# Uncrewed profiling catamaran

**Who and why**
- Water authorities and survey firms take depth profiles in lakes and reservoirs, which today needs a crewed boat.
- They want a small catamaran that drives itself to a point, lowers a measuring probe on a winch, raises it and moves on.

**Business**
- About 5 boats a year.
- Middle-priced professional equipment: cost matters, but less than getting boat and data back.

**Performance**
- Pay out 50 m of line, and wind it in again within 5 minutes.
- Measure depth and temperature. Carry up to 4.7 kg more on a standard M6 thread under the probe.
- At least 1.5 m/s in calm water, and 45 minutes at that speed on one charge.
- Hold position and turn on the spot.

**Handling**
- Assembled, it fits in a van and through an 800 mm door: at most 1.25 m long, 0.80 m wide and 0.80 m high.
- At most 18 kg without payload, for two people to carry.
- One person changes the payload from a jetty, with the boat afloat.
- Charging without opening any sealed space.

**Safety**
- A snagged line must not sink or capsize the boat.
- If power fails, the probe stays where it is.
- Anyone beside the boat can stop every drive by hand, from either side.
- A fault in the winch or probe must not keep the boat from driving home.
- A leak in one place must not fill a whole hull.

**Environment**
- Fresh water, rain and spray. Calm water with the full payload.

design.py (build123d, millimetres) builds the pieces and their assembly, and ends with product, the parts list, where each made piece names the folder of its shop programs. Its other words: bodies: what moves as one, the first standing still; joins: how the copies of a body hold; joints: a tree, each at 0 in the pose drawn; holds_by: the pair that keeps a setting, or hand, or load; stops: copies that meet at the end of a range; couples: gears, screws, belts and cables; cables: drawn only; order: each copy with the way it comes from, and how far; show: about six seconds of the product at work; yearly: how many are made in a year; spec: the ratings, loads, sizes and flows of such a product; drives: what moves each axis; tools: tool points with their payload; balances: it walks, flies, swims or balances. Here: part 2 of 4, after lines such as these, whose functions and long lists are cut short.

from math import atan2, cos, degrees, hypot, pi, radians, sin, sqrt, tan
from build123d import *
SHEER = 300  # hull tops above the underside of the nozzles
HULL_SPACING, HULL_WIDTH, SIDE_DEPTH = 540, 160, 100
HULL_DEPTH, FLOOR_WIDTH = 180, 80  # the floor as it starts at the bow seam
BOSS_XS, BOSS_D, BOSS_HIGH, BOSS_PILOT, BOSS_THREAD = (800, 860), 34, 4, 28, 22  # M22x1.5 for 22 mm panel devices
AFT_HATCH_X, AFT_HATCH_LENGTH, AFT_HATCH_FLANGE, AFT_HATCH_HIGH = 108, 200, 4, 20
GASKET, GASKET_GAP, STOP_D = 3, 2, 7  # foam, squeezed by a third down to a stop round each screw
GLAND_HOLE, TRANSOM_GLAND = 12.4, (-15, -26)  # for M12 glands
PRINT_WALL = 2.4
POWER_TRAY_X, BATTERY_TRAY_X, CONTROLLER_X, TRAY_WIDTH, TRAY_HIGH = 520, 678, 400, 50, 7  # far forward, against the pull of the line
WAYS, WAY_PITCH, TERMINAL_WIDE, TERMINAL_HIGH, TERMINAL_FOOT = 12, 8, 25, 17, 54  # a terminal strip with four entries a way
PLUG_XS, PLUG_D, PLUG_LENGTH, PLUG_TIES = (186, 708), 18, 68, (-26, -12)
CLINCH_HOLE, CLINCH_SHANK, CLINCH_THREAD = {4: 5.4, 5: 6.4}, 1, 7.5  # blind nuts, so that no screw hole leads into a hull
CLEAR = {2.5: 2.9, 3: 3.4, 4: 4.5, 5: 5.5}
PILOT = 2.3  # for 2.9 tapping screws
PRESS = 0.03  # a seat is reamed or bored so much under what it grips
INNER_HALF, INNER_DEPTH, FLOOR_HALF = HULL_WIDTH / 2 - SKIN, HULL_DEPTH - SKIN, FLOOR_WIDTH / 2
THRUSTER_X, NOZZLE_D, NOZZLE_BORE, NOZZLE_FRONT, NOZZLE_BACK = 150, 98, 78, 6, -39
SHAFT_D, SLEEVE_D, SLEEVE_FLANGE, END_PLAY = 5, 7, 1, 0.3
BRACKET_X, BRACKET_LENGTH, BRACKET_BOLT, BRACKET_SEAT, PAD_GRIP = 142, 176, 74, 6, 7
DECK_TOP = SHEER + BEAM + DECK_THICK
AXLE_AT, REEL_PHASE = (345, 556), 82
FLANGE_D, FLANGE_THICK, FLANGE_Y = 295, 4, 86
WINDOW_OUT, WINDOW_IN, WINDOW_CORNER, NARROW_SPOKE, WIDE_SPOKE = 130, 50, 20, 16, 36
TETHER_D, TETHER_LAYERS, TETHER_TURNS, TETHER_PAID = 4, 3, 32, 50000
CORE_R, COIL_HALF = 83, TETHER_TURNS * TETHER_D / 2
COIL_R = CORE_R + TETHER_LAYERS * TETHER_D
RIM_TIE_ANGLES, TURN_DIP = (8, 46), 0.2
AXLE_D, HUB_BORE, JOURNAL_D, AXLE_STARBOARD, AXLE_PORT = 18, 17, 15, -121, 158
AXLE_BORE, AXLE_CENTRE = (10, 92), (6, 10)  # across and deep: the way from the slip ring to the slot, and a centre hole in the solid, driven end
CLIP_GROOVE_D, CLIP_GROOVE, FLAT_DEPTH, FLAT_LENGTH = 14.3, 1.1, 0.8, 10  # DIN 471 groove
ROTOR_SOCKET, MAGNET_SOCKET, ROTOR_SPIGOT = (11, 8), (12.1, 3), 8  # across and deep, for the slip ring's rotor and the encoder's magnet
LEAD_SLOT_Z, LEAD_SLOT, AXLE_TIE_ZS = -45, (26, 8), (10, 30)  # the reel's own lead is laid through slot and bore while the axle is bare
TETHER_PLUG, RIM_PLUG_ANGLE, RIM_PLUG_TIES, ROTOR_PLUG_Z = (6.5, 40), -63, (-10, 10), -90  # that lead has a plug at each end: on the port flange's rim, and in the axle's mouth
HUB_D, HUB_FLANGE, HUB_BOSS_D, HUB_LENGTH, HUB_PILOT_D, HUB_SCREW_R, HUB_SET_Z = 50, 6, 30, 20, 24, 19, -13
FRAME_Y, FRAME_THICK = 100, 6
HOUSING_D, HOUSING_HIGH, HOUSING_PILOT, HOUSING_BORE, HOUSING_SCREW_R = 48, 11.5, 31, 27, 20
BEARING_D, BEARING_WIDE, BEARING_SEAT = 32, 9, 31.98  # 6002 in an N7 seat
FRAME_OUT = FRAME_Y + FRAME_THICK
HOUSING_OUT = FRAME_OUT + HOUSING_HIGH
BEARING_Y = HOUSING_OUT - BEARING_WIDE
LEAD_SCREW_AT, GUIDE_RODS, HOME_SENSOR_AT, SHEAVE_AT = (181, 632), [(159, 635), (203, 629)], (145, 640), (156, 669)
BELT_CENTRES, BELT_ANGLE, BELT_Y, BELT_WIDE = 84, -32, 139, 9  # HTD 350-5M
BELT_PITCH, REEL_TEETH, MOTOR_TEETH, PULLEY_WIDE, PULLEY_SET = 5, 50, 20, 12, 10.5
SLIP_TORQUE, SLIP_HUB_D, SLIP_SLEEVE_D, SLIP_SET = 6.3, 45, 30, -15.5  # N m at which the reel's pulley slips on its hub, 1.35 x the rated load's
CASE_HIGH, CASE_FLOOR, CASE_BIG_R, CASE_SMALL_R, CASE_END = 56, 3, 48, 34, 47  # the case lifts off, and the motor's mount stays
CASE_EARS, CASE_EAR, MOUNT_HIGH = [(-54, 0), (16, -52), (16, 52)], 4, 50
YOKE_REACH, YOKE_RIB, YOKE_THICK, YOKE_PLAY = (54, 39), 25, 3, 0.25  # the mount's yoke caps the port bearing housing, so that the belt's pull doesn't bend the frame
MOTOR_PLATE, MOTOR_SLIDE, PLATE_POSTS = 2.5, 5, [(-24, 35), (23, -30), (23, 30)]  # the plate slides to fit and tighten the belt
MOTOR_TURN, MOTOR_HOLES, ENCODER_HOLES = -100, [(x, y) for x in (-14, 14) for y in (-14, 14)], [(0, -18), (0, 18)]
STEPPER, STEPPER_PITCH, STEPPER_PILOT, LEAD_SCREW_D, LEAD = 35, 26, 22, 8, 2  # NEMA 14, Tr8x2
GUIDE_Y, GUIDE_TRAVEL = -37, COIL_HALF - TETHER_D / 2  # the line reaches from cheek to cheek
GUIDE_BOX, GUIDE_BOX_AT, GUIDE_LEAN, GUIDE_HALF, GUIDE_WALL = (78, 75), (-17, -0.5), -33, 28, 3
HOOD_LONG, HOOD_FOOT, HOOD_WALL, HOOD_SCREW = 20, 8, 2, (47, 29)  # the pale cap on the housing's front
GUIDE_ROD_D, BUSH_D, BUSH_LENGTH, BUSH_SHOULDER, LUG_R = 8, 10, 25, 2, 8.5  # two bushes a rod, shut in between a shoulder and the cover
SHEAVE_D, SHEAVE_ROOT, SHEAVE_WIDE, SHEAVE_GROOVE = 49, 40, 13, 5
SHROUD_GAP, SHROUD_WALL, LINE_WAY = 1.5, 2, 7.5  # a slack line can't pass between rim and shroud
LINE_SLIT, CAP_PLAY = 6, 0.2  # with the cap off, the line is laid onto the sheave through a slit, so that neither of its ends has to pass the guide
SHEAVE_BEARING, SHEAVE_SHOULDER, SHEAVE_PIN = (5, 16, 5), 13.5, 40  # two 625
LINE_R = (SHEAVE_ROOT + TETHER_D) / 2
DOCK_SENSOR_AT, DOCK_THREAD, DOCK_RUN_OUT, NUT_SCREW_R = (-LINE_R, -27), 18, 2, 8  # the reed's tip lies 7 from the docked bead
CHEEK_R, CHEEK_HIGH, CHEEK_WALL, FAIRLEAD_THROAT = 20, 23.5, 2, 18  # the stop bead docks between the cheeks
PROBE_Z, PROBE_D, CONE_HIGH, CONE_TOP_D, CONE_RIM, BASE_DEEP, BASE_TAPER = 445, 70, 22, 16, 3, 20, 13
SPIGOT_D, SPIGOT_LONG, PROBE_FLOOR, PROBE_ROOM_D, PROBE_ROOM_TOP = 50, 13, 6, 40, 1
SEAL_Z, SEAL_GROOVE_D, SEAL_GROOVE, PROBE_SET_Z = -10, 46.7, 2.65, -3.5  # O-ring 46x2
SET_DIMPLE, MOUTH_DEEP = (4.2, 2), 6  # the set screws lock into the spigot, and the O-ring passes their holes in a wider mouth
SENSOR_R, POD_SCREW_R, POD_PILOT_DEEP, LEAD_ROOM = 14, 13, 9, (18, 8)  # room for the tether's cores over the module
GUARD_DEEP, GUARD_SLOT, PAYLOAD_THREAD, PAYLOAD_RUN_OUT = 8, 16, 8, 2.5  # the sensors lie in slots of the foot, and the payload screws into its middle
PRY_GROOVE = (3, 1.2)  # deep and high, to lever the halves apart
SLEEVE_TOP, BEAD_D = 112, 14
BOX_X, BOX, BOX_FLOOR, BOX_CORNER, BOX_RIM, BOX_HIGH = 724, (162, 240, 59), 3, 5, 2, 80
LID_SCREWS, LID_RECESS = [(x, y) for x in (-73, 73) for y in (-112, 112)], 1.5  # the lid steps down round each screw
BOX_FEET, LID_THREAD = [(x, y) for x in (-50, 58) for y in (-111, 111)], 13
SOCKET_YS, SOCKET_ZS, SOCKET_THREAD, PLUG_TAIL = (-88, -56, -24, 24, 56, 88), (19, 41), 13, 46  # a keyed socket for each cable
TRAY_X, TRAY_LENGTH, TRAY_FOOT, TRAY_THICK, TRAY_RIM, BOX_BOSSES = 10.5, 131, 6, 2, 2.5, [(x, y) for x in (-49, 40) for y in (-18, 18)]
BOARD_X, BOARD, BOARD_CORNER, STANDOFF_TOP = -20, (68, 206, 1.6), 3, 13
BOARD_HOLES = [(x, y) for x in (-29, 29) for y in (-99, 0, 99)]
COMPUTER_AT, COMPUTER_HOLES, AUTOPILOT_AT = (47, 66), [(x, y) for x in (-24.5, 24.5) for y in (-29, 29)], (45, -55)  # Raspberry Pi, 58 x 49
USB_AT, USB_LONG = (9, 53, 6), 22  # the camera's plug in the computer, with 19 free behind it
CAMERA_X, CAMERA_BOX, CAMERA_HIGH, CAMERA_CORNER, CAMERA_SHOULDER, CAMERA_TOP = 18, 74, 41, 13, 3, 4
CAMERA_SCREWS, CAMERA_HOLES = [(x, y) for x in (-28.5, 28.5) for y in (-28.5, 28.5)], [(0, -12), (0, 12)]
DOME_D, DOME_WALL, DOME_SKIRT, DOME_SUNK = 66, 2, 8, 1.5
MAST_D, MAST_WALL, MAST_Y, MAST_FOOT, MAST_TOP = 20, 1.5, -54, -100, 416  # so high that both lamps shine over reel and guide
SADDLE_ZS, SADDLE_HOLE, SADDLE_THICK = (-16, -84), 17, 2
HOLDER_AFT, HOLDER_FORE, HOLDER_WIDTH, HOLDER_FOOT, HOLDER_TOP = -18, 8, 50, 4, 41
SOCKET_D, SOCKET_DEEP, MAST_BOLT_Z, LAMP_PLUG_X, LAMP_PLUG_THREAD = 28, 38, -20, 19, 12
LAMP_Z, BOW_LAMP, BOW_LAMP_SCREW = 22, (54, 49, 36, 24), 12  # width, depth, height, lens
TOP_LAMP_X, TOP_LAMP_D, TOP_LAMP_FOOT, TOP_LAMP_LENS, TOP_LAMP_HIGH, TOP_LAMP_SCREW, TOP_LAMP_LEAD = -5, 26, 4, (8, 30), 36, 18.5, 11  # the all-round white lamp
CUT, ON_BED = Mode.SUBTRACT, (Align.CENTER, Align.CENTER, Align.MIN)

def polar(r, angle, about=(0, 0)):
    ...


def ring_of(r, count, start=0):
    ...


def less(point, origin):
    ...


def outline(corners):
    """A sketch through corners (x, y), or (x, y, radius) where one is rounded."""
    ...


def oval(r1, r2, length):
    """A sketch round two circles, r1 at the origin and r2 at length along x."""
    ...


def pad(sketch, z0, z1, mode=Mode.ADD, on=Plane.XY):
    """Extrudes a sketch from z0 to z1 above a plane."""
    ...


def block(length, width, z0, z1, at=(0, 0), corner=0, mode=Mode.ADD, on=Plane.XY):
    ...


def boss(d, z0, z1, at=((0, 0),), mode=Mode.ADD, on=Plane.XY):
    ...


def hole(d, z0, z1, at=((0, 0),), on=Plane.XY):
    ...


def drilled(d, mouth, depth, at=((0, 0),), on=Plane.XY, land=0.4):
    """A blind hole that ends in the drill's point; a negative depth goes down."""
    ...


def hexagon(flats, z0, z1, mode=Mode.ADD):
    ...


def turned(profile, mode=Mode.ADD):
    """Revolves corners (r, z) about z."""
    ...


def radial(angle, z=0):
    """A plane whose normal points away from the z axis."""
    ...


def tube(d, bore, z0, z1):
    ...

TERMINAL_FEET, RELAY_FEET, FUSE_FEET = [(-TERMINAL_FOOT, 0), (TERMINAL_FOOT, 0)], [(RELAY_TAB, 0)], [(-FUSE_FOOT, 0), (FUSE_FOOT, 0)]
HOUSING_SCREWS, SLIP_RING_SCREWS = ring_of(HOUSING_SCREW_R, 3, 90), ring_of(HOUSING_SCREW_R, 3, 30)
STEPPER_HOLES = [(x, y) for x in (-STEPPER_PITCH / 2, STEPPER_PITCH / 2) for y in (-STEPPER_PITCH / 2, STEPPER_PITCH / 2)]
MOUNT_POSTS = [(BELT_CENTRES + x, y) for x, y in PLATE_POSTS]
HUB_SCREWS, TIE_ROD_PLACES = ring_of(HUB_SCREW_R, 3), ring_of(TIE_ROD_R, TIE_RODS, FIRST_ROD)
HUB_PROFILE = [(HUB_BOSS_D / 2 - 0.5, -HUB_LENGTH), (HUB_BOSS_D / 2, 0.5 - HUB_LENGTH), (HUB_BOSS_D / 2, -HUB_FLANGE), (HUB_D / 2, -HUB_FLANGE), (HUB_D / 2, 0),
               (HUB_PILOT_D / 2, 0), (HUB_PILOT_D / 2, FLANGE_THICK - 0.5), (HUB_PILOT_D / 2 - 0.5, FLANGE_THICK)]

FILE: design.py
def make_reel_hub():
    with BuildPart() as hub:
        turned([(HUB_BORE / 2, 0.5 - HUB_LENGTH), (HUB_BORE / 2 + 0.5, -HUB_LENGTH), *HUB_PROFILE, (HUB_BORE / 2, FLANGE_THICK)])
        hole(4, -HUB_FLANGE, 0, HUB_SCREWS)  # M4
        hole(5, 0, HUB_BOSS_D, on=radial(0, HUB_SET_Z))  # M5
    return hub.part


HUB_SEAT_D, HUB_SHOULDER = HUB_BORE - 0.03, FLANGE_Y - HUB_LENGTH - 0.2
AXLE_FLATS = [(HUB_SEAT_D, -FLANGE_Y - HUB_SET_Z), (HUB_SEAT_D, FLANGE_Y + HUB_SET_Z), (JOURNAL_D, BELT_Y + SLIP_SET)]


def make_axle():
    journal, hub = JOURNAL_D / 2, HUB_SEAT_D / 2
    with BuildPart() as axle:
        turned([(0, AXLE_STARBOARD), (journal - 0.5, AXLE_STARBOARD), (journal, AXLE_STARBOARD + 0.5), (journal, -HOUSING_OUT - CLIP_GROOVE), (CLIP_GROOVE_D / 2, -HOUSING_OUT - CLIP_GROOVE),
                (CLIP_GROOVE_D / 2, -HOUSING_OUT), (journal, -HOUSING_OUT), (journal, -BEARING_Y), (hub, -BEARING_Y), (hub, -HUB_SHOULDER), (AXLE_D / 2, -HUB_SHOULDER),
                (AXLE_D / 2, HUB_SHOULDER), (hub, HUB_SHOULDER), (hub, BEARING_Y), (journal, BEARING_Y), (journal, AXLE_PORT - 0.5), (journal - 0.5, AXLE_PORT), (0, AXLE_PORT)])
        drilled(AXLE_BORE[0], AXLE_STARBOARD, AXLE_BORE[1], land=0.02)
        drilled(AXLE_CENTRE[0], AXLE_PORT, -AXLE_CENTRE[1], land=0.02)
        hole(ROTOR_SOCKET[0], AXLE_STARBOARD, AXLE_STARBOARD + ROTOR_SOCKET[1])
        hole(MAGNET_SOCKET[0], AXLE_PORT - MAGNET_SOCKET[1], AXLE_PORT)
        for d, z in AXLE_FLATS:
            block(d, FLAT_LENGTH, d / 2 - FLAT_DEPTH, d, (0, z), mode=CUT, on=Plane.YZ)
        with BuildSketch(radial(0, LEAD_SLOT_Z)):
            SlotOverall(*LEAD_SLOT)
        extrude(amount=AXLE_D, mode=CUT)
    return axle.part


def make_bearing_housing():
    seat, foot = HOUSING_HIGH - BEARING_WIDE, 1 - FRAME_THICK
    with BuildPart() as housing:
        turned([(HOUSING_BORE / 2, foot), (HOUSING_PILOT / 2 - 0.5, foot), (HOUSING_PILOT / 2, foot + 0.5), (HOUSING_PILOT / 2, 0), (HOUSING_D / 2, 0), (HOUSING_D / 2, HOUSING_HIGH - 0.5),
                (HOUSING_D / 2 - 0.5, HOUSING_HIGH), (BEARING_SEAT / 2 + 0.5, HOUSING_HIGH), (BEARING_SEAT / 2, HOUSING_HIGH - 0.5), (BEARING_SEAT / 2, seat), (HOUSING_BORE / 2, seat)])
        hole(3, 0, HOUSING_HIGH, HOUSING_SCREWS + SLIP_RING_SCREWS)  # M3
    return housing.part


GEARBOX_SCREWS = [polar(hypot(x, y), MOTOR_TURN + degrees(atan2(y, x))) for x, y in MOTOR_HOLES]


def belt_outline(inset=0):
    return oval(CASE_BIG_R - inset, CASE_SMALL_R - inset, BELT_CENTRES)


def keep_from(x0, x1, high):
    block(x1 - x0, 4 * CASE_BIG_R, 0, high, ((x0 + x1) / 2, 0), mode=Mode.INTERSECT)


def make_belt_case():
    """Covers the reel's pulley, and laps over the motor's plate."""
    with BuildPart() as case:
        pad(belt_outline(), 0, CASE_HIGH)
        for x, y in CASE_EARS:
            pad(Rot(0, 0, degrees(atan2(y, x))) * oval(16, 6, hypot(x, y)), CASE_HIGH - CASE_EAR, CASE_HIGH)
        pad(belt_outline(SHROUD_WALL), CASE_FLOOR, CASE_HIGH, CUT)
        keep_from(-2 * CASE_BIG_R, CASE_END, CASE_HIGH)
        hole(CLEAR[4], CASE_HIGH - CASE_EAR, CASE_HIGH, CASE_EARS)
        hole(14.4, 0, CASE_FLOOR)
        hole(CLEAR[3], 0, CASE_FLOOR, ENCODER_HOLES)
    return case.part


YOKE_SEAT = MOUNT_HIGH - HOUSING_HIGH
YOKE_FACE, YOKE_SCREWS = YOKE_SEAT - YOKE_THICK, [polar(HOUSING_SCREW_R, degrees(atan2(y, -x)) - BELT_ANGLE) for x, y in SLIP_RING_SCREWS]


def mount_yoke():
    """A cap on the bearing housing, and a web between two ribs that carries it to the mount's walls, under the reel's pulley and inside the case."""
    seat, (length, half) = HOUSING_D / 2 + YOKE_PLAY, YOKE_REACH
    cap, rib_top = seat + YOKE_THICK, MOUNT_HIGH - YOKE_RIB
    plan, between = (outline([(0, inset - cap), (length, inset - half), (length, half - inset), (0, cap - inset)]) for inset in (0, YOKE_THICK))
    with BuildPart() as yoke:
        pad(plan, rib_top, MOUNT_HIGH)
        pad(between, rib_top, YOKE_FACE, CUT)
        pad(between, YOKE_SEAT, MOUNT_HIGH, CUT)
        boss(2 * cap, YOKE_FACE, MOUNT_HIGH)
        turned([(0, YOKE_SEAT), (seat, YOKE_SEAT), (seat, MOUNT_HIGH - 0.8), (seat + 0.8, MOUNT_HIGH), (0, MOUNT_HIGH)], CUT)
        hole(HOUSING_BORE + 2, YOKE_FACE, YOKE_SEAT)
        hole(CLEAR[3], YOKE_FACE, YOKE_SEAT, YOKE_SCREWS)
    return yoke.part


def make_motor_mount():
    """Open toward the reel, so that the belt is laid on and tightened in plain view."""
    yoke = mount_yoke()
    with BuildPart() as mount:
        pad(belt_outline(), 0, MOUNT_HIGH)
        for x, y in PLATE_POSTS:
            pad(Pos(BELT_CENTRES, 0) * Rot(0, 0, degrees(atan2(y, x))) * oval(9, 5.5, hypot(x, y)), 0, MOUNT_HIGH)
        pad(belt_outline(PRINT_WALL), 0, MOUNT_HIGH, CUT)
        boss(11.4, 0, MOUNT_HIGH, MOUNT_POSTS)
        keep_from(CASE_END + 0.3, 2 * BELT_CENTRES, MOUNT_HIGH)
        add(yoke)
        hole(5, 0, MOUNT_HIGH, MOUNT_POSTS)
        hole(5, 0, CASE_BIG_R, on=Plane(Pos(BELT_CENTRES, 0, 0) * radial(-80, MOUNT_HIGH / 2).location))  # drain
    return mount.part


def make_motor_plate():
    with BuildPart() as plate:
        edge = CASE_END - BELT_CENTRES
        pad(Pos(-BELT_CENTRES, 0) * belt_outline(), 0, MOTOR_PLATE)
        for x, y in PLATE_POSTS:
            pad(Rot(0, 0, degrees(atan2(y, x))) * oval(20, 8, hypot(x, y)), 0, MOTOR_PLATE)
        keep_from(edge + MOTOR_SLIDE / 2 + 0.5, BELT_CENTRES, MOTOR_PLATE)
        block(2 * MOTOR_SLIDE, 2 * CASE_SMALL_R + 4, 0, MOTOR_PLATE, (edge + MOTOR_SLIDE / 2, 0))  # under the case's edge
        hole(14.2, 0, MOTOR_PLATE)
        hole(CLEAR[4], 0, MOTOR_PLATE, GEARBOX_SCREWS)
        with BuildSketch(), Locations(*PLATE_POSTS):
            SlotCenterToCenter(MOTOR_SLIDE, CLEAR[4])
        extrude(amount=MOTOR_PLATE, mode=CUT)
    return plate.part


def pulley_r(teeth):
    return teeth * BELT_PITCH / (2 * pi) - 0.57


def toothed_rim(teeth):
    """HTD 5M, about the belt's middle."""
    boss(2 * pulley_r(teeth), -PULLEY_WIDE / 2, PULLEY_WIDE / 2)
    hole(3, -PULLEY_WIDE / 2, PULLEY_WIDE / 2, ring_of(pulley_r(teeth) - 0.6, teeth))


def make_motor_pulley():
    with BuildPart() as wheel:
        toothed_rim(MOTOR_TEETH)
        for side in (-1, 1):
            boss(36, side * PULLEY_WIDE / 2, side * (PULLEY_WIDE / 2 - 1))
        boss(19, PULLEY_WIDE / 2, PULLEY_SET + 4)
        hole(8.03, -PULLEY_WIDE / 2, PULLEY_SET + 4)
        hole(5, 0, 19, on=radial(0, PULLEY_SET))
    return wheel.part


def make_reel_pulley():
    with BuildPart() as wheel:
        toothed_rim(REEL_TEETH)
        hole(SLIP_SLEEVE_D + 0.06, -PULLEY_WIDE / 2, PULLEY_WIDE / 2)
    return wheel.part


def make_slip_hub():
    """Collar, flange and lining; the sleeve for the pulley; lining, pressure plate, disc spring and setting nut."""
    rim, sleeve, face, collar = SLIP_HUB_D / 2, SLIP_SLEEVE_D / 2, PULLEY_WIDE / 2, SLIP_SET - 4.5
    with BuildPart() as hub:
        turned([(0, collar), (13, collar), (13, -face - 5), (rim, -face - 5), (rim, -face), (sleeve, -face), (sleeve, face), (rim, face), (rim, face + 4.5), (sleeve, face + 6), (0, face + 6)])
        hexagon(SLIP_SLEEVE_D, face + 6, face + 10)
        hole(JOURNAL_D + 0.03, collar, face + 10)
        hole(5, 0, rim, on=radial(0, SLIP_SET))
    return hub.part


def make_belt():
    big, small = pulley_r(REEL_TEETH), pulley_r(MOTOR_TEETH)
    with BuildPart() as belt:
        pad(oval(big + 1.7, small + 1.7, BELT_CENTRES), -BELT_WIDE / 2, BELT_WIDE / 2)
        pad(oval(big, small, BELT_CENTRES), -BELT_WIDE / 2, BELT_WIDE / 2, CUT)
    return belt.part


def make_winch_motor():
    with BuildPart() as motor:
        block(58, 40, -32, 0, (9, 0), 5)
        boss(38, 38, 100, [(0, -19.5)], on=Plane.YZ)
        boss(14, 0, 2)
        hole(8.1, -20, 2)
        hole(4, -8, 0, MOTOR_HOLES)
    return motor.part


def make_winch_motor_shaft():
    with BuildPart() as shaft:
        boss(8, -20, 28)
        block(2, 8, 5, 28, (4, 0), mode=CUT)
    return shaft.part


def make_reel_encoder():
    with BuildPart() as encoder:
        block(22, 44, -9, 0, corner=6)
        boss(14, 0, CASE_FLOOR)
        hole(3, -6, 0, ENCODER_HOLES)
    return encoder.part


def make_circlip():
    with BuildPart() as clip:
        boss(18.4, 0, 1)
        block(4.5, 9, 0, 1, (8.8, 0), 1)
        hole(CLIP_GROOVE_D, 0, 1)
        block(12, 2, 0, 1, (6, 0), mode=CUT)
        hole(1.7, 0, 1, [(9, -2.7), (9, 2.7)])
    return clip.part


def make_slip_ring():
    with BuildPart() as stator:
        turned([(HOUSING_BORE / 2, 0), (23.5, 0), (23.5, 3), (16, 3), (16, 8), (13, 8), (13, 31), (10, 31), (10, 39), (0, 39), (0, 26), (5.1, 26), (5.1, 5), (HOUSING_BORE / 2, 5)])
        hole(CLEAR[3], 0, 3, SLIP_RING_SCREWS)
    return stator.part


def make_slip_ring_rotor():
    with BuildPart() as rotor:
        boss(10, 1, 22)
        boss(ROTOR_SPIGOT, 1 - ROTOR_SOCKET[1], 1)
        hole(5, 1 - ROTOR_SOCKET[1], 22)
    return rotor.part


def make_slip_ring_plug():
    with BuildPart() as plug:
        turned([(10, 31), (16, 31, 2), (16, 45, 2), (10, 45), (8, 54, 2), (0, 54), (0, 39), (10, 39)])
        hole(3, 31, 45, ring_of(16.8, 12))
    return plug.part


def make_tether_coil():
    """Three layers between the staves' horns; the inner end is tied to the port flange's rim. From stave to stave the turns run straight, 2 inside these circles"""
    valley = COIL_R - TURN_DIP
    with BuildPart() as coil:
        with BuildSketch(Plane.XZ):
            with BuildLine():
                Polyline((valley, COIL_HALF), (CORE_R, COIL_HALF), (CORE_R, -COIL_HALF), (valley, -COIL_HALF))
                for z in range(round(-COIL_HALF), round(COIL_HALF), TETHER_D):
                    ThreePointArc((valley, z), (COIL_R, z + TETHER_D / 2), (valley, z + TETHER_D))
            make_face()
        revolve(axis=Axis.Z)
    return coil.part


def band(length, high, width, thick):
    """A strap drawn round a rectangle that stands on z = 0, across y."""
    with BuildPart() as strap:
        block(length + 2 * thick, high + 2 * thick, -width / 2, width / 2, (0, high / 2), thick, on=Plane.YZ)
        block(length, high, -width / 2, width / 2, (0, high / 2), mode=CUT, on=Plane.YZ)
    return strap.part


def make_tether_tie():
    """Round the tether's plug, at the origin, and the rim that it lies on."""
    r, half = TETHER_PLUG[0] / 2, (FLANGE_D / 2 - WINDOW_OUT) / 2 + 0.6
    inside = outline([(-half, -r - FLANGE_THICK), (half, -r - FLANGE_THICK), (half, -r), (0, half * tan(2 * atan2(r, half)) - r, r), (-half, -r)])
    with BuildSketch() as loop:
        add(inside)
        offset(amount=0.8)
        add(inside, mode=CUT)
    with BuildPart() as tie:
        pad(loop.sketch, -1.25, 1.25)
    return tie.part


# ================================================================ Line guide
SCREW_IN_GUIDE, MAGNET_IN_GUIDE, *RODS_IN_GUIDE = (less(p, SHEAVE_AT) for p in (LEAD_SCREW_AT, HOME_SENSOR_AT, *GUIDE_RODS))
ROD_SPAN, LUG_ANGLE = hypot(*less(*GUIDE_RODS)), degrees(atan2(*less(*GUIDE_RODS[::-1])[::-1]))
NUT_SCREWS = [polar(NUT_SCREW_R, LUG_ANGLE + angle, SCREW_IN_GUIDE) for angle in (0, 180)]
COVER_SCREW_AT, HOOD_SCREW_AT, *CAP_SCREWS = [polar(hypot(x, y), GUIDE_LEAN + degrees(atan2(y, x)), GUIDE_BOX_AT) for x, y in ((-30, -20), HOOD_SCREW, (-33, 31.5), (-12, 31.5))]
GUIDE_INNER, HOOD_INNER, SHROUD_D = GUIDE_HALF - GUIDE_WALL, GUIDE_HALF - HOOD_WALL, SHEAVE_D + 2 * SHROUD_GAP

GUIDE_PLANE = Plane.XY.shift_origin((*GUIDE_BOX_AT, 0)).rotated((0, 0, GUIDE_LEAN))
LINE_LEAVES, TOP_TURN = 78, COIL_R - TETHER_D / 2  # where the line touches both coil and sheave, in degrees from ahead


def guide_lug(z0, z1):
    """Round both rods, with the lead screw midway between them."""
    with BuildSketch() as lug, Locations(SCREW_IN_GUIDE):
        SlotCenterToCenter(ROD_SPAN, 2 * LUG_R, rotation=LUG_ANGLE)
    pad(lug.sketch, z0, z1)


def line_way_in():
    ahead = Plane((*polar(LINE_R, LINE_LEAVES), 0), x_dir=(0, 0, 1), z_dir=(*polar(1, LINE_LEAVES - 90), 0))
    block(LINE_WAY, LINE_WAY + 1, 0, 60, corner=3, mode=CUT, on=ahead)


def make_guide_housing():
    """The carriage: starboard and front wall, the shroud round the sheave, and two hollow cheeks as its floor. Top and back are the cap."""
    (length, high), slit = GUIDE_BOX, LINE_SLIT / 2
    back, front, floor, roof = GUIDE_WALL + CAP_PLAY - length / 2, length / 2 - GUIDE_WALL, -high / 2, high / 2 - GUIDE_WALL - CAP_PLAY
    along, shelf = Plane(GUIDE_PLANE.origin, x_dir=GUIDE_PLANE.y_dir, z_dir=GUIDE_PLANE.x_dir), floor + CHEEK_HIGH
    with BuildPart() as housing:
        block(length, high, GUIDE_INNER, GUIDE_HALF, corner=2, on=GUIDE_PLANE)
        chamfer(housing.edges().group_by(Axis.Z)[-1], 1)
        for side in (-1, 1):
            inner, outer = side * slit, side * GUIDE_INNER
            pad(outline([(shelf, inner, 3), (floor, inner, CHEEK_R), (floor, outer), (shelf, outer)]), back, front, on=along)
            inner += side * CHEEK_WALL
            pad(outline([(shelf - CHEEK_WALL, inner, 1), (floor + CHEEK_WALL, inner, CHEEK_R - CHEEK_WALL), (floor + CHEEK_WALL, outer), (shelf - CHEEK_WALL, outer)]), back, front, CUT, along)
        boss(SHROUD_D + 2 * SHROUD_WALL, -GUIDE_INNER, GUIDE_INNER)
        boss(12, slit + CHEEK_WALL / 2, GUIDE_HALF, [DOCK_SENSOR_AT])
        boss(9, -GUIDE_INNER, -GUIDE_INNER + 9, [COVER_SCREW_AT])
        block(length, 2 * GUIDE_WALL, -GUIDE_INNER, GUIDE_INNER, (0, roof + GUIDE_WALL), mode=CUT, on=GUIDE_PLANE)
        block(length, high, -slit, slit, (-14, 0), mode=CUT, on=GUIDE_PLANE)
        pad(outline([(front, floor), (length / 2, floor, 2), (length / 2, roof), (front, roof)]), -GUIDE_INNER, GUIDE_INNER, on=GUIDE_PLANE)
        pad(outline([(shelf, -slit), (floor, -slit, CHEEK_R), (floor, -GUIDE_INNER), (floor - 1, 0), (floor, GUIDE_INNER), (floor, slit, CHEEK_R), (shelf, slit)]), back, length / 2, CUT, along)
        guide_lug(-GUIDE_INNER, GUIDE_HALF)
        block(4, 10, -GUIDE_INNER, GUIDE_INNER, (length / 2 - 4.5, -8), on=GUIDE_PLANE)  # ties the shroud to the lug
        hole(SHROUD_D, -GUIDE_INNER, GUIDE_INNER)
        block(12, 7, -GUIDE_INNER, GUIDE_INNER, (HOOD_SCREW[0] - 5, HOOD_SCREW[1]), on=GUIDE_PLANE)
        boss(9.4, -HOOD_INNER, HOOD_INNER, [HOOD_SCREW_AT])
        boss(14, SHEAVE_WIDE / 2 + 1, GUIDE_INNER)
        boss(8, SHEAVE_BEARING[2], GUIDE_INNER)
        drilled(SHEAVE_BEARING[0] - PRESS, 0, SHEAVE_PIN / 2 + 1)
        drilled(6.8, GUIDE_HALF, -DOCK_THREAD - DOCK_RUN_OUT, [DOCK_SENSOR_AT])  # the core of an M8 thread
        hole(LEAD_SCREW_D + 1, -GUIDE_INNER, GUIDE_HALF, [SCREW_IN_GUIDE])
        hole(GUIDE_ROD_D + 0.8, -GUIDE_INNER, GUIDE_HALF, RODS_IN_GUIDE)
        hole(BUSH_D - PRESS, -GUIDE_INNER, GUIDE_HALF - BUSH_SHOULDER, RODS_IN_GUIDE)
        hole(4, -GUIDE_INNER, 7 - GUIDE_INNER, [COVER_SCREW_AT, *NUT_SCREWS])
        for side in (-1, 1):
            hole(4, side * HOOD_INNER, side * (HOOD_INNER - 7.5), [HOOD_SCREW_AT])
        line_way_in()
    return housing.part


def make_guide_cap():
    """Top and back of the guide. Its tongue closes the shroud's slit, and its notch lifts off the line."""
    (length, high), end, tongue = GUIDE_BOX, GUIDE_INNER - CAP_PLAY, LINE_SLIT / 2 - CAP_PLAY
    with BuildPart() as cap:
        block(length, high, -GUIDE_INNER, end, corner=2, on=GUIDE_PLANE)
        block(length, high, -GUIDE_INNER, end, (GUIDE_WALL, -GUIDE_WALL), mode=CUT, on=GUIDE_PLANE)
        boss(9, -GUIDE_INNER, 10 - GUIDE_INNER, CAP_SCREWS)
        block(24, 28, -tongue, tongue, (-5, high / 2 - 15), on=GUIDE_PLANE)
        hole(SHROUD_D, -GUIDE_INNER, end)
        line_way_in()
        block(length / 2, high, -LINE_WAY / 2, LINE_WAY / 2, (length / 2 - 5, high / 2), mode=CUT, on=GUIDE_PLANE)
        hole(4, -GUIDE_INNER, 7 - GUIDE_INNER, CAP_SCREWS)
    return cap.part


def make_guide_cover():
    with BuildPart() as cover:
        block(*GUIDE_BOX, -GUIDE_HALF, -GUIDE_INNER, corner=2, on=GUIDE_PLANE)
        guide_lug(-GUIDE_HALF, -GUIDE_INNER)
        boss(14, -GUIDE_INNER, -SHEAVE_WIDE / 2 - 1)
        boss(8, -GUIDE_INNER, -SHEAVE_BEARING[2])
        hole(SHEAVE_BEARING[0] + 0.3, -SHEAVE_PIN / 2 - 1, 0)
        hole(10.6, -GUIDE_HALF, -GUIDE_INNER, [SCREW_IN_GUIDE])
        hole(GUIDE_ROD_D + 0.8, -GUIDE_HALF, -GUIDE_INNER, RODS_IN_GUIDE)
        hole(6.3, -GUIDE_HALF, -GUIDE_INNER, [MAGNET_IN_GUIDE])
        hole(CLEAR[3], -GUIDE_HALF, -GUIDE_INNER, [COVER_SCREW_AT, *CAP_SCREWS, *NUT_SCREWS])
    return cover.part


def make_guide_hood():
    """Open at the back and below; it sheds the tether's drip off the lead screw."""
    back, top = GUIDE_BOX[0] / 2, GUIDE_BOX[1] / 2 - 1.5
    x, y, high = back + HOOD_LONG / 2, (top + HOOD_FOOT) / 2, top - HOOD_FOOT
    with BuildPart() as hood:
        block(HOOD_LONG, high, -GUIDE_HALF, GUIDE_HALF, (x, y), 1, on=GUIDE_PLANE)
        block(HOOD_LONG, high, -HOOD_INNER, HOOD_INNER, (x - HOOD_WALL, y - HOOD_WALL), mode=CUT, on=GUIDE_PLANE)
        hole(CLEAR[3], -GUIDE_HALF, GUIDE_HALF, [HOOD_SCREW_AT])
    return hood.part


SHEAVE_BORE = SHEAVE_BEARING[1] - 0.06


def make_sheave():
    half, rim, groove, seat = SHEAVE_WIDE / 2, SHEAVE_D / 2, SHEAVE_GROOVE / 2, -SHEAVE_BEARING[2]
    with BuildPart() as sheave:
        turned([(SHEAVE_SHOULDER / 2, -half), (rim, -half), (rim, half), (SHEAVE_BORE / 2 + 0.5, half), (SHEAVE_BORE / 2, half - 0.5), (SHEAVE_BORE / 2, seat), (SHEAVE_SHOULDER / 2, seat)])
        with BuildSketch(Plane.XZ), Locations((SHEAVE_ROOT / 2, 0)):
            SlotOverall(SHEAVE_D / 2, 2 * groove, align=(Align.MIN, Align.CENTER))
        revolve(axis=Axis.Z, mode=CUT)
    return sheave.part


def make_guide_stepper():
    with BuildPart() as stepper:
        block(STEPPER, STEPPER, -34, 0)
        chamfer(stepper.edges().filter_by(Axis.Z), 3.5)
        boss(STEPPER_PILOT, 0, 2)
        hole(LEAD_SCREW_D + 0.1, -25, 2)
        hole(3, -5, 0, STEPPER_HOLES)
    return stepper.part


def make_lead_screw():
    with BuildPart() as screw:
        boss(LEAD_SCREW_D, -25, FRAME_OUT + FRAME_Y - SLEEVE_FLANGE - 0.5)
        boss(6, 0, 2 * FRAME_OUT)
    return screw.part


def make_lead_nut():
    with BuildPart() as nut:
        boss(22, -3.5, 0)
        boss(10.2, -9.5, GUIDE_WALL)
        hole(LEAD_SCREW_D, -9.5, GUIDE_WALL)
        hole(CLEAR[3], -3.5, 0, [less(p, SCREW_IN_GUIDE) for p in NUT_SCREWS])
    return nut.part


def make_reed_sensor():
    with BuildPart() as sensor:
        boss(8, -16, 0)
        hexagon(10, 0, 3)
        boss(6, 3, 8)
    return sensor.part


# ================================================================ Probe
PROBE_SENSORS, POD_SCREWS, PROBE_SET_ANGLES = ring_of(SENSOR_R, 2), ring_of(POD_SCREW_R, 2, 90), (30, 150, 270)
SPIGOT_R, PRY_R, GUARD_R, PROBE_FOOT = SPIGOT_D / 2 - 0.05, PROBE_D / 2 - PRY_GROOVE[0], PROBE_D / 2 - BASE_TAPER, -BASE_DEEP - GUARD_DEEP


def make_probe_cone():
    with BuildPart() as cone:
        turned([(0, CONE_HIGH), (CONE_TOP_D / 2, CONE_HIGH), (PROBE_D / 2, CONE_RIM), (PROBE_D / 2, PRY_GROOVE[1]), (PRY_R, PRY_GROOVE[1]), (PRY_R, 0), (SPIGOT_R, 0),
                (SPIGOT_R, SEAL_Z + SEAL_GROOVE / 2), (SEAL_GROOVE_D / 2, SEAL_Z + SEAL_GROOVE / 2), (SEAL_GROOVE_D / 2, SEAL_Z - SEAL_GROOVE / 2), (SPIGOT_R, SEAL_Z - SEAL_GROOVE / 2), (SPIGOT_R, 0.5 - SPIGOT_LONG),
                (SPIGOT_R - 0.5, -SPIGOT_LONG), (PROBE_ROOM_D / 2, -SPIGOT_LONG), (PROBE_ROOM_D / 2, PROBE_ROOM_TOP), (0, PROBE_ROOM_TOP)])
        hole(10, PROBE_ROOM_TOP, CONE_HIGH)  # M10
        hole(LEAD_ROOM[0], PROBE_ROOM_TOP, PROBE_ROOM_TOP + LEAD_ROOM[1])
        drilled(PILOT, PROBE_ROOM_TOP, POD_PILOT_DEEP, POD_SCREWS)
        for angle in PROBE_SET_ANGLES:
            drilled(SET_DIMPLE[0], SPIGOT_D / 2, -SET_DIMPLE[1], on=radial(angle, PROBE_SET_Z), land=0.05)
    return cone.part


def make_probe_base():
    floor = PROBE_FLOOR - BASE_DEEP
    with BuildPart() as base:
        turned([(0, PROBE_FOOT), (GUARD_R - 1, PROBE_FOOT), (GUARD_R, PROBE_FOOT + 1), (GUARD_R, -BASE_DEEP), (PROBE_D / 2, BASE_TAPER - BASE_DEEP), (PROBE_D / 2, 0),
                (SPIGOT_D / 2 + 0.5, 0), (SPIGOT_D / 2 + 0.5, -MOUTH_DEEP), (SPIGOT_D / 2, -MOUTH_DEEP - 1.5), (SPIGOT_D / 2, floor), (0, floor)])
        with BuildSketch(Plane.XY.offset(PROBE_FOOT)), PolarLocations(SENSOR_R + GUARD_R / 2, 2):
            SlotCenterToCenter(GUARD_R, GUARD_SLOT)
        extrude(amount=GUARD_DEEP, mode=CUT)
        hole(6, -BASE_DEEP, floor, PROBE_SENSORS)  # M6
        hole(6, PROBE_FOOT, PROBE_FOOT + PAYLOAD_THREAD)  # M6, for an eye bolt, a sinker or an instrument
        drilled(5, PROBE_FOOT + PAYLOAD_THREAD, PAYLOAD_RUN_OUT)
        for angle in PROBE_SET_ANGLES:
            hole(4, 0, PROBE_D, on=radial(angle, PROBE_SET_Z))  # M4
    return base.part


def make_probe_penetrator():
    with BuildPart() as penetrator:
        boss(10, -12, 0)
        hexagon(13, 0, 4)
        boss(5.5, 4, SLEEVE_TOP - CONE_HIGH)
        hole(TETHER_D + 0.2, -12, SLEEVE_TOP - CONE_HIGH)
    return penetrator.part


def make_stop_bead():
    with BuildPart() as bead:
        Sphere(BEAD_D / 2)
        hole(5.6, -BEAD_D, BEAD_D)
    return bead.part


def make_probe_sensor():
    with BuildPart() as sensor:
        boss(6, -7, 0)
        hexagon(10, 0, 4)
        hole(3, 2, 4)
    return sensor.part


def make_pod_module():
    with BuildPart() as module:
        boss(36, -1.6, 0)
        block(32, 12, -5, -1.6)
        block(8.5, 4.5, 0, 4)  # keyed socket for the tether's cores
        hole(CLEAR[3], -1.6, 0, POD_SCREWS)
    return module.part


# ================================================================ Control box
BOX_LENGTH, BOX_WIDTH, BOX_JOINT = BOX
BOARD_SCREWS = [(BOARD_X + x, y) for x, y in BOARD_HOLES]
COMPUTER_SCREWS = [(COMPUTER_AT[0] + x, COMPUTER_AT[1] + y) for x, y in COMPUTER_HOLES]
CAMERA_LID_HOLES = [(CAMERA_X + x, y) for x, y in CAMERA_SCREWS]
BOX_SOCKETS, BOX_VENT, TRAY_TOP_Z = [(y, z) for z in SOCKET_ZS for y in SOCKET_YS], (0, SOCKET_ZS[1]), TRAY_FOOT + TRAY_THICK


def box_rim(z0, z1):
    block(BOX_LENGTH + 2 * BOX_RIM, BOX_WIDTH + 2 * BOX_RIM, z0, z1, corner=BOX_CORNER + BOX_RIM)


def box_room(grow=0):
    """The plan of the inside, which leaves the posts of the lid's screws outside the seal."""
    with BuildSketch() as room:
        Rectangle(BOX_LENGTH - 2 * (PRINT_WALL - grow), BOX_WIDTH - 2 * (PRINT_WALL - grow))
        with Locations(*[(x * 1.07, y * 1.045) for x, y in LID_SCREWS]):
            RectangleRounded(24 - 2 * grow, 24 - 2 * grow, 7 - grow, mode=CUT)
    return room.sketch


def seal_path(wide):
    return box_room(2.1 + wide / 2) - box_room(2.1 - wide / 2)


def make_control_box():
    """A stock enclosure; its supplier drills the holes for sockets, vent and camera."""
    with BuildPart() as box:
        box_rim(BOX_JOINT - 5, BOX_JOINT)
        chamfer(box.edges().group_by(Axis.Z)[0], BOX_RIM)
        block(BOX_LENGTH, BOX_WIDTH, 0, BOX_JOINT, corner=BOX_CORNER)
        pad(box_room(), BOX_FLOOR, BOX_JOINT, CUT)
        pad(seal_path(1.4), BOX_JOINT, BOX_JOINT + 1.9)  # tongue
        boss(12, BOX_FLOOR, 12, BOX_FEET)
        boss(8, BOX_FLOOR, TRAY_FOOT, BOX_BOSSES)
        hole(4, BOX_JOINT - LID_THREAD, BOX_JOINT, LID_SCREWS)
        hole(4, 0, 9.6, BOX_FEET)
        hole(3, 1.2, TRAY_FOOT, BOX_BOSSES)
        hole(SOCKET_THREAD + 0.2, -BOX_LENGTH / 2, PRINT_WALL - BOX_LENGTH / 2, BOX_SOCKETS, Plane.YZ)
        hole(GLAND_HOLE, -BOX_LENGTH / 2, PRINT_WALL - BOX_LENGTH / 2, [BOX_VENT], Plane.YZ)
    return box.part


def make_box_gasket():
    with BuildPart() as gasket:
        pad(seal_path(2), BOX_JOINT + 1.3, BOX_JOINT + 3.3)
    return gasket.part


def make_box_lid():
    with BuildPart() as lid:
        box_rim(BOX_JOINT, BOX_JOINT + 5.5)
        chamfer(lid.edges().group_by(Axis.Z)[-1], BOX_RIM)
        block(BOX_LENGTH, BOX_WIDTH, BOX_JOINT, BOX_HIGH, corner=BOX_CORNER)
        chamfer(lid.edges().group_by(Axis.Z)[-1], 1)
        pad(box_room(), BOX_JOINT, BOX_HIGH - PRINT_WALL, CUT)
        pad(seal_path(2.2), BOX_JOINT, BOX_JOINT + 3.3, CUT)  # groove
        for x, y in LID_SCREWS:
            block(24, 24, BOX_HIGH - LID_RECESS, BOX_HIGH, (x * 1.07, y * 1.045), 7, CUT)
        with Locations(*[(x, y, BOX_HIGH - LID_RECESS) for x, y in LID_SCREWS]):
            CounterSinkHole(CLEAR[4] / 2, 4.5, counter_sink_angle=90)
        hole(CLEAR[3], BOX_JOINT, BOX_HIGH, CAMERA_LID_HOLES)
        hole(30, BOX_JOINT, BOX_HIGH, [(CAMERA_X, 0)])
    return lid.part


def make_board_tray():
    with BuildPart() as tray:
        block(TRAY_LENGTH, BOARD[1] + 1, TRAY_FOOT, TRAY_TOP_Z + TRAY_RIM, (TRAY_X, 0), 4)
        block(TRAY_LENGTH - 3, BOARD[1] - 2, TRAY_TOP_Z, TRAY_TOP_Z + TRAY_RIM, (TRAY_X, 0), 2.5, CUT)
        for length, width, at in ((46, 84, (BOARD_X, -49)), (46, 84, (BOARD_X, 49)), (38, 60, COMPUTER_AT), (24, 36, AUTOPILOT_AT), (22, 44, (58, 0))):
            block(length, width, TRAY_FOOT, TRAY_TOP_Z, at, 5, CUT)
        boss(8, TRAY_FOOT, STANDOFF_TOP, BOARD_SCREWS)
        boss(7, TRAY_FOOT, STANDOFF_TOP, COMPUTER_SCREWS)
        hole(4, TRAY_FOOT, STANDOFF_TOP, BOARD_SCREWS)
        hole(3.5, TRAY_FOOT, STANDOFF_TOP, COMPUTER_SCREWS)
        hole(CLEAR[3], TRAY_FOOT, TRAY_TOP_Z, BOX_BOSSES)
    return tray.part


def make_box_socket():
    """Fitted from inside; z = 0 is the wall's outer face."""
    with BuildPart() as socket:
        turned([(0, -10), (5.5, -10), (5.5, -PRINT_WALL - 2), (8.5, -PRINT_WALL - 2), (8.5, -PRINT_WALL), (SOCKET_THREAD / 2, -PRINT_WALL), (SOCKET_THREAD / 2, 9), (0, 9)])
    return socket.part


def make_box_plug():
    with BuildPart() as plug:
        turned([(SOCKET_THREAD / 2, 4), (9.4, 4, 1), (9.4, 16, 1), (7, 16), (7, 32), (8, 32), (8, 42), (5, PLUG_TAIL), (0, PLUG_TAIL), (0, 9), (SOCKET_THREAD / 2, 9)])
    return plug.part


def camera_room(z0, z1):
    with BuildSketch() as room:
        RectangleRounded(CAMERA_BOX - 2 * PRINT_WALL, CAMERA_BOX - 2 * PRINT_WALL, CAMERA_CORNER - PRINT_WALL)
        with Locations(*[(x * 1.1, y * 1.1) for x, y in CAMERA_SCREWS]):
            RectangleRounded(18, 18, 4, mode=CUT)
    pad(room.sketch, z0, z1, CUT)


def make_camera_housing():
    with BuildPart() as housing:
        block(CAMERA_BOX, CAMERA_BOX, 0, CAMERA_HIGH, corner=CAMERA_CORNER)
        chamfer(housing.edges().group_by(Axis.Z)[-1], CAMERA_SHOULDER)
        camera_room(0, CAMERA_HIGH - CAMERA_TOP)
        outer, inner, floor = DOME_D / 2 + 0.3, DOME_D / 2 - DOME_WALL - 0.3, CAMERA_HIGH - DOME_SUNK
        turned([(inner, floor), (outer, floor), (outer, CAMERA_HIGH), (inner, CAMERA_HIGH)], CUT)
        boss(STOP_D, -GASKET_GAP, 0, CAMERA_SCREWS)
        hole(4, -GASKET_GAP, 7 - GASKET_GAP, CAMERA_SCREWS)
        hole(CLEAR[3], 0, CAMERA_HIGH, CAMERA_HOLES)
        block(20, 12, 0, CAMERA_HIGH, corner=4, mode=CUT)  # passes a USB-A plug
    return housing.part


def make_camera_gasket():
    with BuildPart() as gasket:
        block(CAMERA_BOX, CAMERA_BOX, 0, GASKET, corner=CAMERA_CORNER)
        block(CAMERA_BOX - 24, CAMERA_BOX - 24, 0, GASKET, corner=8, mode=CUT)
        hole(STOP_D + 0.2, 0, GASKET, CAMERA_SCREWS)
    return gasket.part


def make_dome():
    with BuildPart() as dome:
        for r, mode in ((DOME_D / 2, Mode.ADD), (DOME_D / 2 - DOME_WALL, CUT)):
            with BuildSketch(Plane.XZ):
                with BuildLine():
                    Polyline((0, DOME_SKIRT + r), (0, 0), (r, 0), (r, DOME_SKIRT))
                    CenterArc((0, DOME_SKIRT), r, 0, 90)
                make_face()
            revolve(axis=Axis.Z, mode=mode)
    return dome.part


def make_camera():
    with BuildPart() as camera:
        turned([(0, 0), (28, 0), (28, 27, 24), (0, 27)])
        boss(14, 0, 28.5, [(0, 12)], on=Plane.YZ)
        hole(3, 0, 6, CAMERA_HOLES)
    return camera.part


def make_carrier_board():
    with BuildPart() as board:
        block(*BOARD[:2], 0, BOARD[2], corner=BOARD_CORNER)
        hole(3.2, 0, BOARD[2], BOARD_HOLES)
    return board.part


def make_computer():
    with BuildPart() as computer:
        block(56, 85, 0, 1.6, (0, 10), 3)
        block(52, 18, 1.6, 17, (0, 44))  # USB and network sockets
        block(12, 4.4, -USB_AT[1], 9 - USB_AT[1], USB_AT[::2], mode=CUT, on=Plane.XZ)  # its springs grip a USB-A shell of 12 x 4.5
        block(30, 30, 1.6, 10, (0, -4))  # heat sink
        block(5, 50, 1.6, 10, (-24.5, 0))  # pin header
        hole(2.7, 0, 1.6, COMPUTER_HOLES)
    return computer.part


def make_usb_plug():
    with BuildPart() as plug:
        block(16, 8, 0, USB_LONG, corner=2)
        block(12, 4.5, -9, 0)
    return plug.part


def unit(length, width, high, corner=2):
    """A bought unit in a plain case."""
    with BuildPart() as case:
        block(length, width, 0, high, corner=corner)
    return case.part


def footed_unit(length, width, high, feet):
    """A bought unit with screw feet 3 thick."""
    with BuildPart() as case:
        block(length, width, 0, high, corner=2)
        for foot in feet:
            block(11, 11, 0, 3, foot, 2)
            block(11, 11, 0, 3, (foot[0] * 0.9, foot[1] * 0.9))
        hole(CLEAR[3], 0, 3, feet)
    return case.part


def way_x(way):
    return (way - (WAYS + 1) / 2) * WAY_PITCH


def make_terminal_block():
    xs = [way_x(way + 1) for way in range(WAYS)]
    with BuildPart() as strip:
        add(footed_unit(WAYS * WAY_PITCH, TERMINAL_WIDE, TERMINAL_HIGH, TERMINAL_FEET))
        with Locations(*[(x, 0, TERMINAL_HIGH) for x in xs]):
            Box(WAY_PITCH - 2, 10, 2, align=ON_BED)  # push buttons
        with Locations(*[(x, y, TERMINAL_HIGH - 8) for x in xs for y in (-9, 9)]):
            Box(WAY_PITCH - 1.5, 3.5, 8, align=ON_BED, mode=CUT)  # two conductors go into each
    return strip.part


# ================================================================ Mast and deck fittings
def make_mast():
    with BuildPart() as mast:
        add(tube(MAST_D, MAST_D - 2 * MAST_WALL, MAST_FOOT - MAST_TOP, 0))
        hole(CLEAR[4], -MAST_D, MAST_D, [(0, MAST_BOLT_Z)], Plane.XZ)
    return mast.part


BOW_LAMP_HOLES, TOP_LAMP_HOLES = ([(0, -z), (0, z)] for z in (BOW_LAMP_SCREW, TOP_LAMP_SCREW))
BOW_LAMP_GRIP = 10


def make_lamp_holder():
    faces = Plane.YZ.shift_origin((0, 0, LAMP_Z))
    with BuildPart() as holder:
        block(HOLDER_WIDTH, HOLDER_TOP - HOLDER_FOOT, HOLDER_AFT, HOLDER_FORE, (0, (HOLDER_TOP + HOLDER_FOOT) / 2), 4, on=Plane.YZ)
        for y in (-15, 15):
            block(14, 20, HOLDER_AFT + 3, HOLDER_FORE, (y, -4), 3, CUT, faces)
        pad(oval(SOCKET_D / 2, 8, LAMP_PLUG_X), -SOCKET_DEEP, HOLDER_FOOT)
        for side in (-1, 1):
            boss(10, side * MAST_D / 2, side * (SOCKET_D / 2 + 0.5), [(0, MAST_BOLT_Z)], on=Plane.XZ)
        hole(MAST_D + 0.4, -SOCKET_DEEP, 0)
        hole(CLEAR[4], -SOCKET_D, SOCKET_D, [(0, MAST_BOLT_Z)], Plane.XZ)
        hole(8.5, -SOCKET_DEEP, HOLDER_FOOT, [(LAMP_PLUG_X, 0)])  # tapped M10 from below
        hole(CLEAR[4], HOLDER_AFT, HOLDER_FORE, BOW_LAMP_HOLES, faces)
        hole(8.5, HOLDER_AFT, HOLDER_FORE - BOW_LAMP_GRIP, BOW_LAMP_HOLES, faces)
        hole(5, HOLDER_TOP - 10, HOLDER_TOP, [(TOP_LAMP_X, y) for _, y in TOP_LAMP_HOLES])
        hole(CLEAR[4], LAMP_Z, HOLDER_TOP, [(TOP_LAMP_X, TOP_LAMP_LEAD)])  # the white lamp's wires, from the port pocket
    return holder.part


def lamp_plan(width, depth, back=0):
    return outline([(back, -width / 2), (depth, -width / 2, width / 2 - 1), (depth, width / 2, width / 2 - 1), (back, width / 2)])


def lamp_window(depth, lens):
    """The lens as seen from the side; the body frames its rounded after corners."""
    return outline([(8, -lens / 2, lens / 4), (depth + 1, -lens / 2), (depth + 1, lens / 2), (8, lens / 2, lens / 4)])


def lamp_body(width, depth, high, lens):
    """Back plate, two caps and the LED post; the back lies on x = 0."""
    with BuildPart() as body:
        pad(lamp_plan(width, depth), -high / 2, high / 2)
        fillet([e for e in body.edges() if abs(e.center().Z) > high / 2 - 1 and e.center().X > 1], (high - lens) / 2 - 2)
        pad(lamp_window(depth, lens), -width, width, CUT, Plane.XZ)
        boss(10, -lens / 2, lens / 2, [(depth - width / 2 + 6, 0)])
    return body.part


def lamp_lens(width, depth, high, lens, side=0):
    with BuildPart() as glass:
        pad(lamp_plan(width, depth), -lens / 2, lens / 2)
        pad(lamp_plan(width - 5, depth - 2.5), -lens / 2, lens / 2, CUT)
        pad(lamp_window(depth, lens), -(side + 1) * width / 2, (1 - side) * width / 2, Mode.INTERSECT, Plane.XZ)
    return glass.part


def make_bow_lamp():
    with BuildPart() as lamp:
        add(lamp_body(*BOW_LAMP))
        hole(4, 0, 7, BOW_LAMP_HOLES, Plane.YZ)
    return lamp.part


def make_white_lamp():
    """Foot, base, LED post and cap."""
    low, high = TOP_LAMP_LENS
    with BuildPart() as lamp:
        block(24, 48, 0, TOP_LAMP_FOOT, corner=4)
        boss(TOP_LAMP_D, 0, low)
        boss(10, low, high)
        boss(TOP_LAMP_D, high, TOP_LAMP_HIGH)
        hole(CLEAR[4], 0, TOP_LAMP_FOOT, TOP_LAMP_HOLES)
    return lamp.part


def make_lamp_plug():
    with BuildPart() as plug:
        turned([(0, -8), (5, -8), (5, 0), (6.5, 0), (6.5, 12), (5.5, 12), (5.5, 36), (4, 42), (0, 42)])
    return plug.part


def make_saddle():  # as sold it is 0.5 shallower than the tube, and so grips it
    r, ear = MAST_D / 2, SADDLE_HOLE + 6
    with BuildPart() as saddle:
        block(SADDLE_THICK, 2 * ear, -8, 8, (r - SADDLE_THICK / 2, 0))
        boss(MAST_D + 2 * SADDLE_THICK, -8, 8)
        block(r, MAST_D + 2 * SADDLE_THICK, -8, 8, (r / 2, 0))
        hole(MAST_D, -8, 8)
        block(r + 3, MAST_D, -8, 8, ((r + 3) / 2, 0), mode=CUT)
        hole(CLEAR[4], 0, r, [(-SADDLE_HOLE, 0), (SADDLE_HOLE, 0)], Plane.YZ)
    return saddle.part


def make_mast_cap():
    with BuildPart() as cap:
        turned([(0, -2), (MAST_D / 2, -2, 1), (MAST_D / 2, 0), (MAST_D / 2 - MAST_WALL + 0.03, 0), (MAST_D / 2 - MAST_WALL + 0.03, 10), (7, 11), (7, 0), (0, 0)])
    return cap.part


def make_stay_clip():
    with BuildPart() as clip:
        boss(MAST_D + 1.6, -5, 5)
        block(14, 8, -5, 5, (2, -MAST_D / 2 - 3), 2)
        hole(MAST_D, -5, 5)
    return clip.part


def make_deck_plug():
    half, r = PLUG_LENGTH / 2, PLUG_D / 2
    with BuildPart() as plug:
        turned([(0, -half), (r - 3, -half), (r, 4 - half), (r, -4), (r - 1.5, -4), (r - 1.5, -2), (r, -2), (r, 14), (r - 1.5, 14), (r - 1.5, 16), (r, 16), (r, half - 4), (r - 3, half), (0, half)])
    return plug.part


def tie_round(d, other, wide):
    """A cable tie round a plug at the origin and the bar that it lies on."""
    with BuildPart() as tie:
        pad(oval(d / 2 + 1, other / 2 + 1, (d + other) / 2), -wide / 2, wide / 2)
        pad(oval(d / 2, other / 2, (d + other) / 2), -wide / 2, wide / 2, CUT)
    return tie.part


def make_stop_button():
    with BuildPart() as button:
        turned([(0, -34), (9.5, -34), (9.5, -9), (BOSS_THREAD / 2, -9), (BOSS_THREAD / 2, 0), (18, 0), (17, 22, 4), (0, 22)])
    return button.part


def make_main_switch():
    with BuildPart() as switch:
        turned([(0, -34), (9.5, -34), (9.5, -9), (BOSS_THREAD / 2, -9), (BOSS_THREAD / 2, 0), (15, 0), (15, 10), (13, 10), (13, 22, 7), (0, 22)])
    return switch.part


def make_satellite_receiver():
    with BuildPart() as receiver:
        pad(outline([(-20, 0), (18, 0), (18, 22, 3), (-7, 22, 10)]), -14, 14, on=Plane.XZ)
        boss(12, -9, 0)
    return receiver.part


def make_vent():
    with BuildPart() as vent:
        turned([(0, -9), (6, -9), (6, 0), (7.5, 0), (7.5, 6, 1.5), (0, 6)])
        hexagon(15, 0, 3)
    return vent.part


def make_charge_socket():
    with BuildPart() as socket:
        turned([(0, -14), (4.5, -14), (4.5, -9), (6, -9), (6, 0), (8.5, 0), (8.5, 2.5), (7.5, 2.5), (7.5, 3.5), (8.5, 3.5), (8.5, 11, 2), (0, 11)])
    return socket.part


def make_radio():
    with BuildPart() as radio:
        turned([(0, -9), (6, -9), (6, 0), (9, 0), (9, 20, 3), (3, 24), (3, 62, 2.5), (0, 62)])
    return radio.part


# ================================================================ Standard parts
HEADS = {"ISO4762": {2.5: (4.5, 2.5), 3: (5.5, 3), 4: (7, 4)}, "ISO7380": {3: (5.7, 1.65), 4: (7.6, 2.2), 5: (9.5, 2.75)}}


def screw(standard, d, length):
    with BuildPart() as part:
        boss(d, -length, 0)
        top = 0
        if standard == "ISO10642":
            turned([(0, 0), (1.12 * d, 0), (d / 2, -0.62 * d), (0, -0.62 * d)])
        elif standard == "TAPPING":
            top = 2.4
            turned([(0, 0), (2.75, 0), (2.75, top, 1), (0, top)])
        elif standard != "ISO4026":
            head, top = HEADS[standard][d]
            turned([(0, 0), (head / 2, 0), (head / 2, top, top * (0.8 if standard == "ISO7380" else 0.1)), (0, top)])
        hexagon(0.6 * d, top - 0.4 * d, top, CUT)
    return part.part


def nut(d, flats, high):
    with BuildPart() as part:
        hexagon(flats, 0, high)
        hole(d, 0, high)
    return part.part

def clinch_nut(d, body):
    with BuildPart() as part:
        boss(body, 0, 2)
        boss(CLINCH_HOLE[d], -CLINCH_SHANK, 0)
        boss(d + 1.2, 2, 9.5)
        hole(d, -CLINCH_SHANK, CLINCH_THREAD - CLINCH_SHANK)
    return part.part


def make_gland():
    with BuildPart() as gland:
        turned([(0, -8), (6, -8), (6, 5.5), (8.4, 5.5), (8.4, 16), (6, 22), (0, 22)])
        hexagon(15, 0, 3.5)
        hole(6.5, -8, 22)
    return gland.part


def make_o_ring():
    with BuildPart() as ring:
        Torus(SEAL_GROOVE_D / 2 + 1, 1)
    return ring.part


# ================================================================ Places
UP, DOWN, AHEAD, ASTERN, PORT, STARBOARD = (0, 0, 1), (0, 0, -1), (1, 0, 0), (-1, 0, 0), (0, 1, 0), (0, -1, 0)


def seat(point, way=UP, x=None):
    """A place whose z points that way."""
    return Plane(point, x_dir=x, z_dir=way).location


def seats(points, z, way=UP):
    return [seat((x, y, z), way) for x, y in points]


def side_view(y, at=(0, 0)):
    """A place in the side view: x ahead, y up, z to starboard."""
    return seat((at[0], y, at[1]), STARBOARD, AHEAD)


def in_each(frames, places):
    return [frame * place for frame in frames for place in places]


HULL_YS = (-HULL_SPACING / 2, HULL_SPACING / 2)
HULLS = [Pos(0, y, SHEER) for y in HULL_YS]
THRUSTERS = [seat((THRUSTER_X, y, NOZZLE_D / 2), AHEAD, UP) for y in HULL_YS]
BRACKETS = in_each(HULLS, [Pos(BRACKET_X, 0, -HULL_DEPTH)])
AFT_HATCHES = in_each(HULLS, [Pos(AFT_HATCH_X, 0, GASKET_GAP)])
POWER_TRAYS = in_each(HULLS, [Pos(POWER_TRAY_X, 0, -INNER_DEPTH)])
BATTERY_TRAYS = in_each(HULLS, [Pos(BATTERY_TRAY_X, 0, -INNER_DEPTH)])
ACROSS = seat((0, 0, 0), AHEAD, PORT)
REEL = side_view(0, AXLE_AT) * Rot(0, 0, REEL_PHASE) * Rot(180, 0, 0)
REEL_SIDES = [REEL * Rot(180, 0, 0), REEL]
HOUSINGS = [side_view(-FRAME_OUT, AXLE_AT), side_view(FRAME_OUT, AXLE_AT) * Rot(0, 180, 0)]
SLIP_RING = HOUSINGS[0] * Pos(0, 0, HOUSING_HIGH)
BELT_CASE = side_view(FRAME_OUT + CASE_HIGH, AXLE_AT) * Rot(0, 0, BELT_ANGLE)
MOTOR_MOUNT = BELT_CASE * Pos(0, 0, CASE_HIGH - MOUNT_HIGH)
MOTOR_SEAT = MOTOR_MOUNT * Pos(BELT_CENTRES, 0, -MOTOR_PLATE)
WINCH_MOTOR = MOTOR_SEAT * Rot(0, 0, MOTOR_TURN)
MOTOR_PULLEY = WINCH_MOTOR * Pos(0, 0, FRAME_OUT + MOUNT_HIGH + MOTOR_PLATE - BELT_Y) * Rot(180, 0, 0)
GUIDE = side_view(GUIDE_Y, SHEAVE_AT)
LINE_X = SHEAVE_AT[0] - LINE_R
PROBE = Pos(LINE_X, GUIDE_Y, PROBE_Z)
CONTROL_BOX = Pos(BOX_X, 0, DECK_TOP)
CAMERA_HOUSING = CONTROL_BOX * Pos(CAMERA_X, 0, BOX_HIGH + GASKET_GAP)
MAST = HULLS[0] * Pos(-MAST_D / 2, MAST_Y, MAST_TOP)
BOW_LAMP_AT, WHITE_LAMP_AT = MAST * Pos(HOLDER_FORE, 0, LAMP_Z), MAST * Pos(TOP_LAMP_X, 0, HOLDER_TOP)
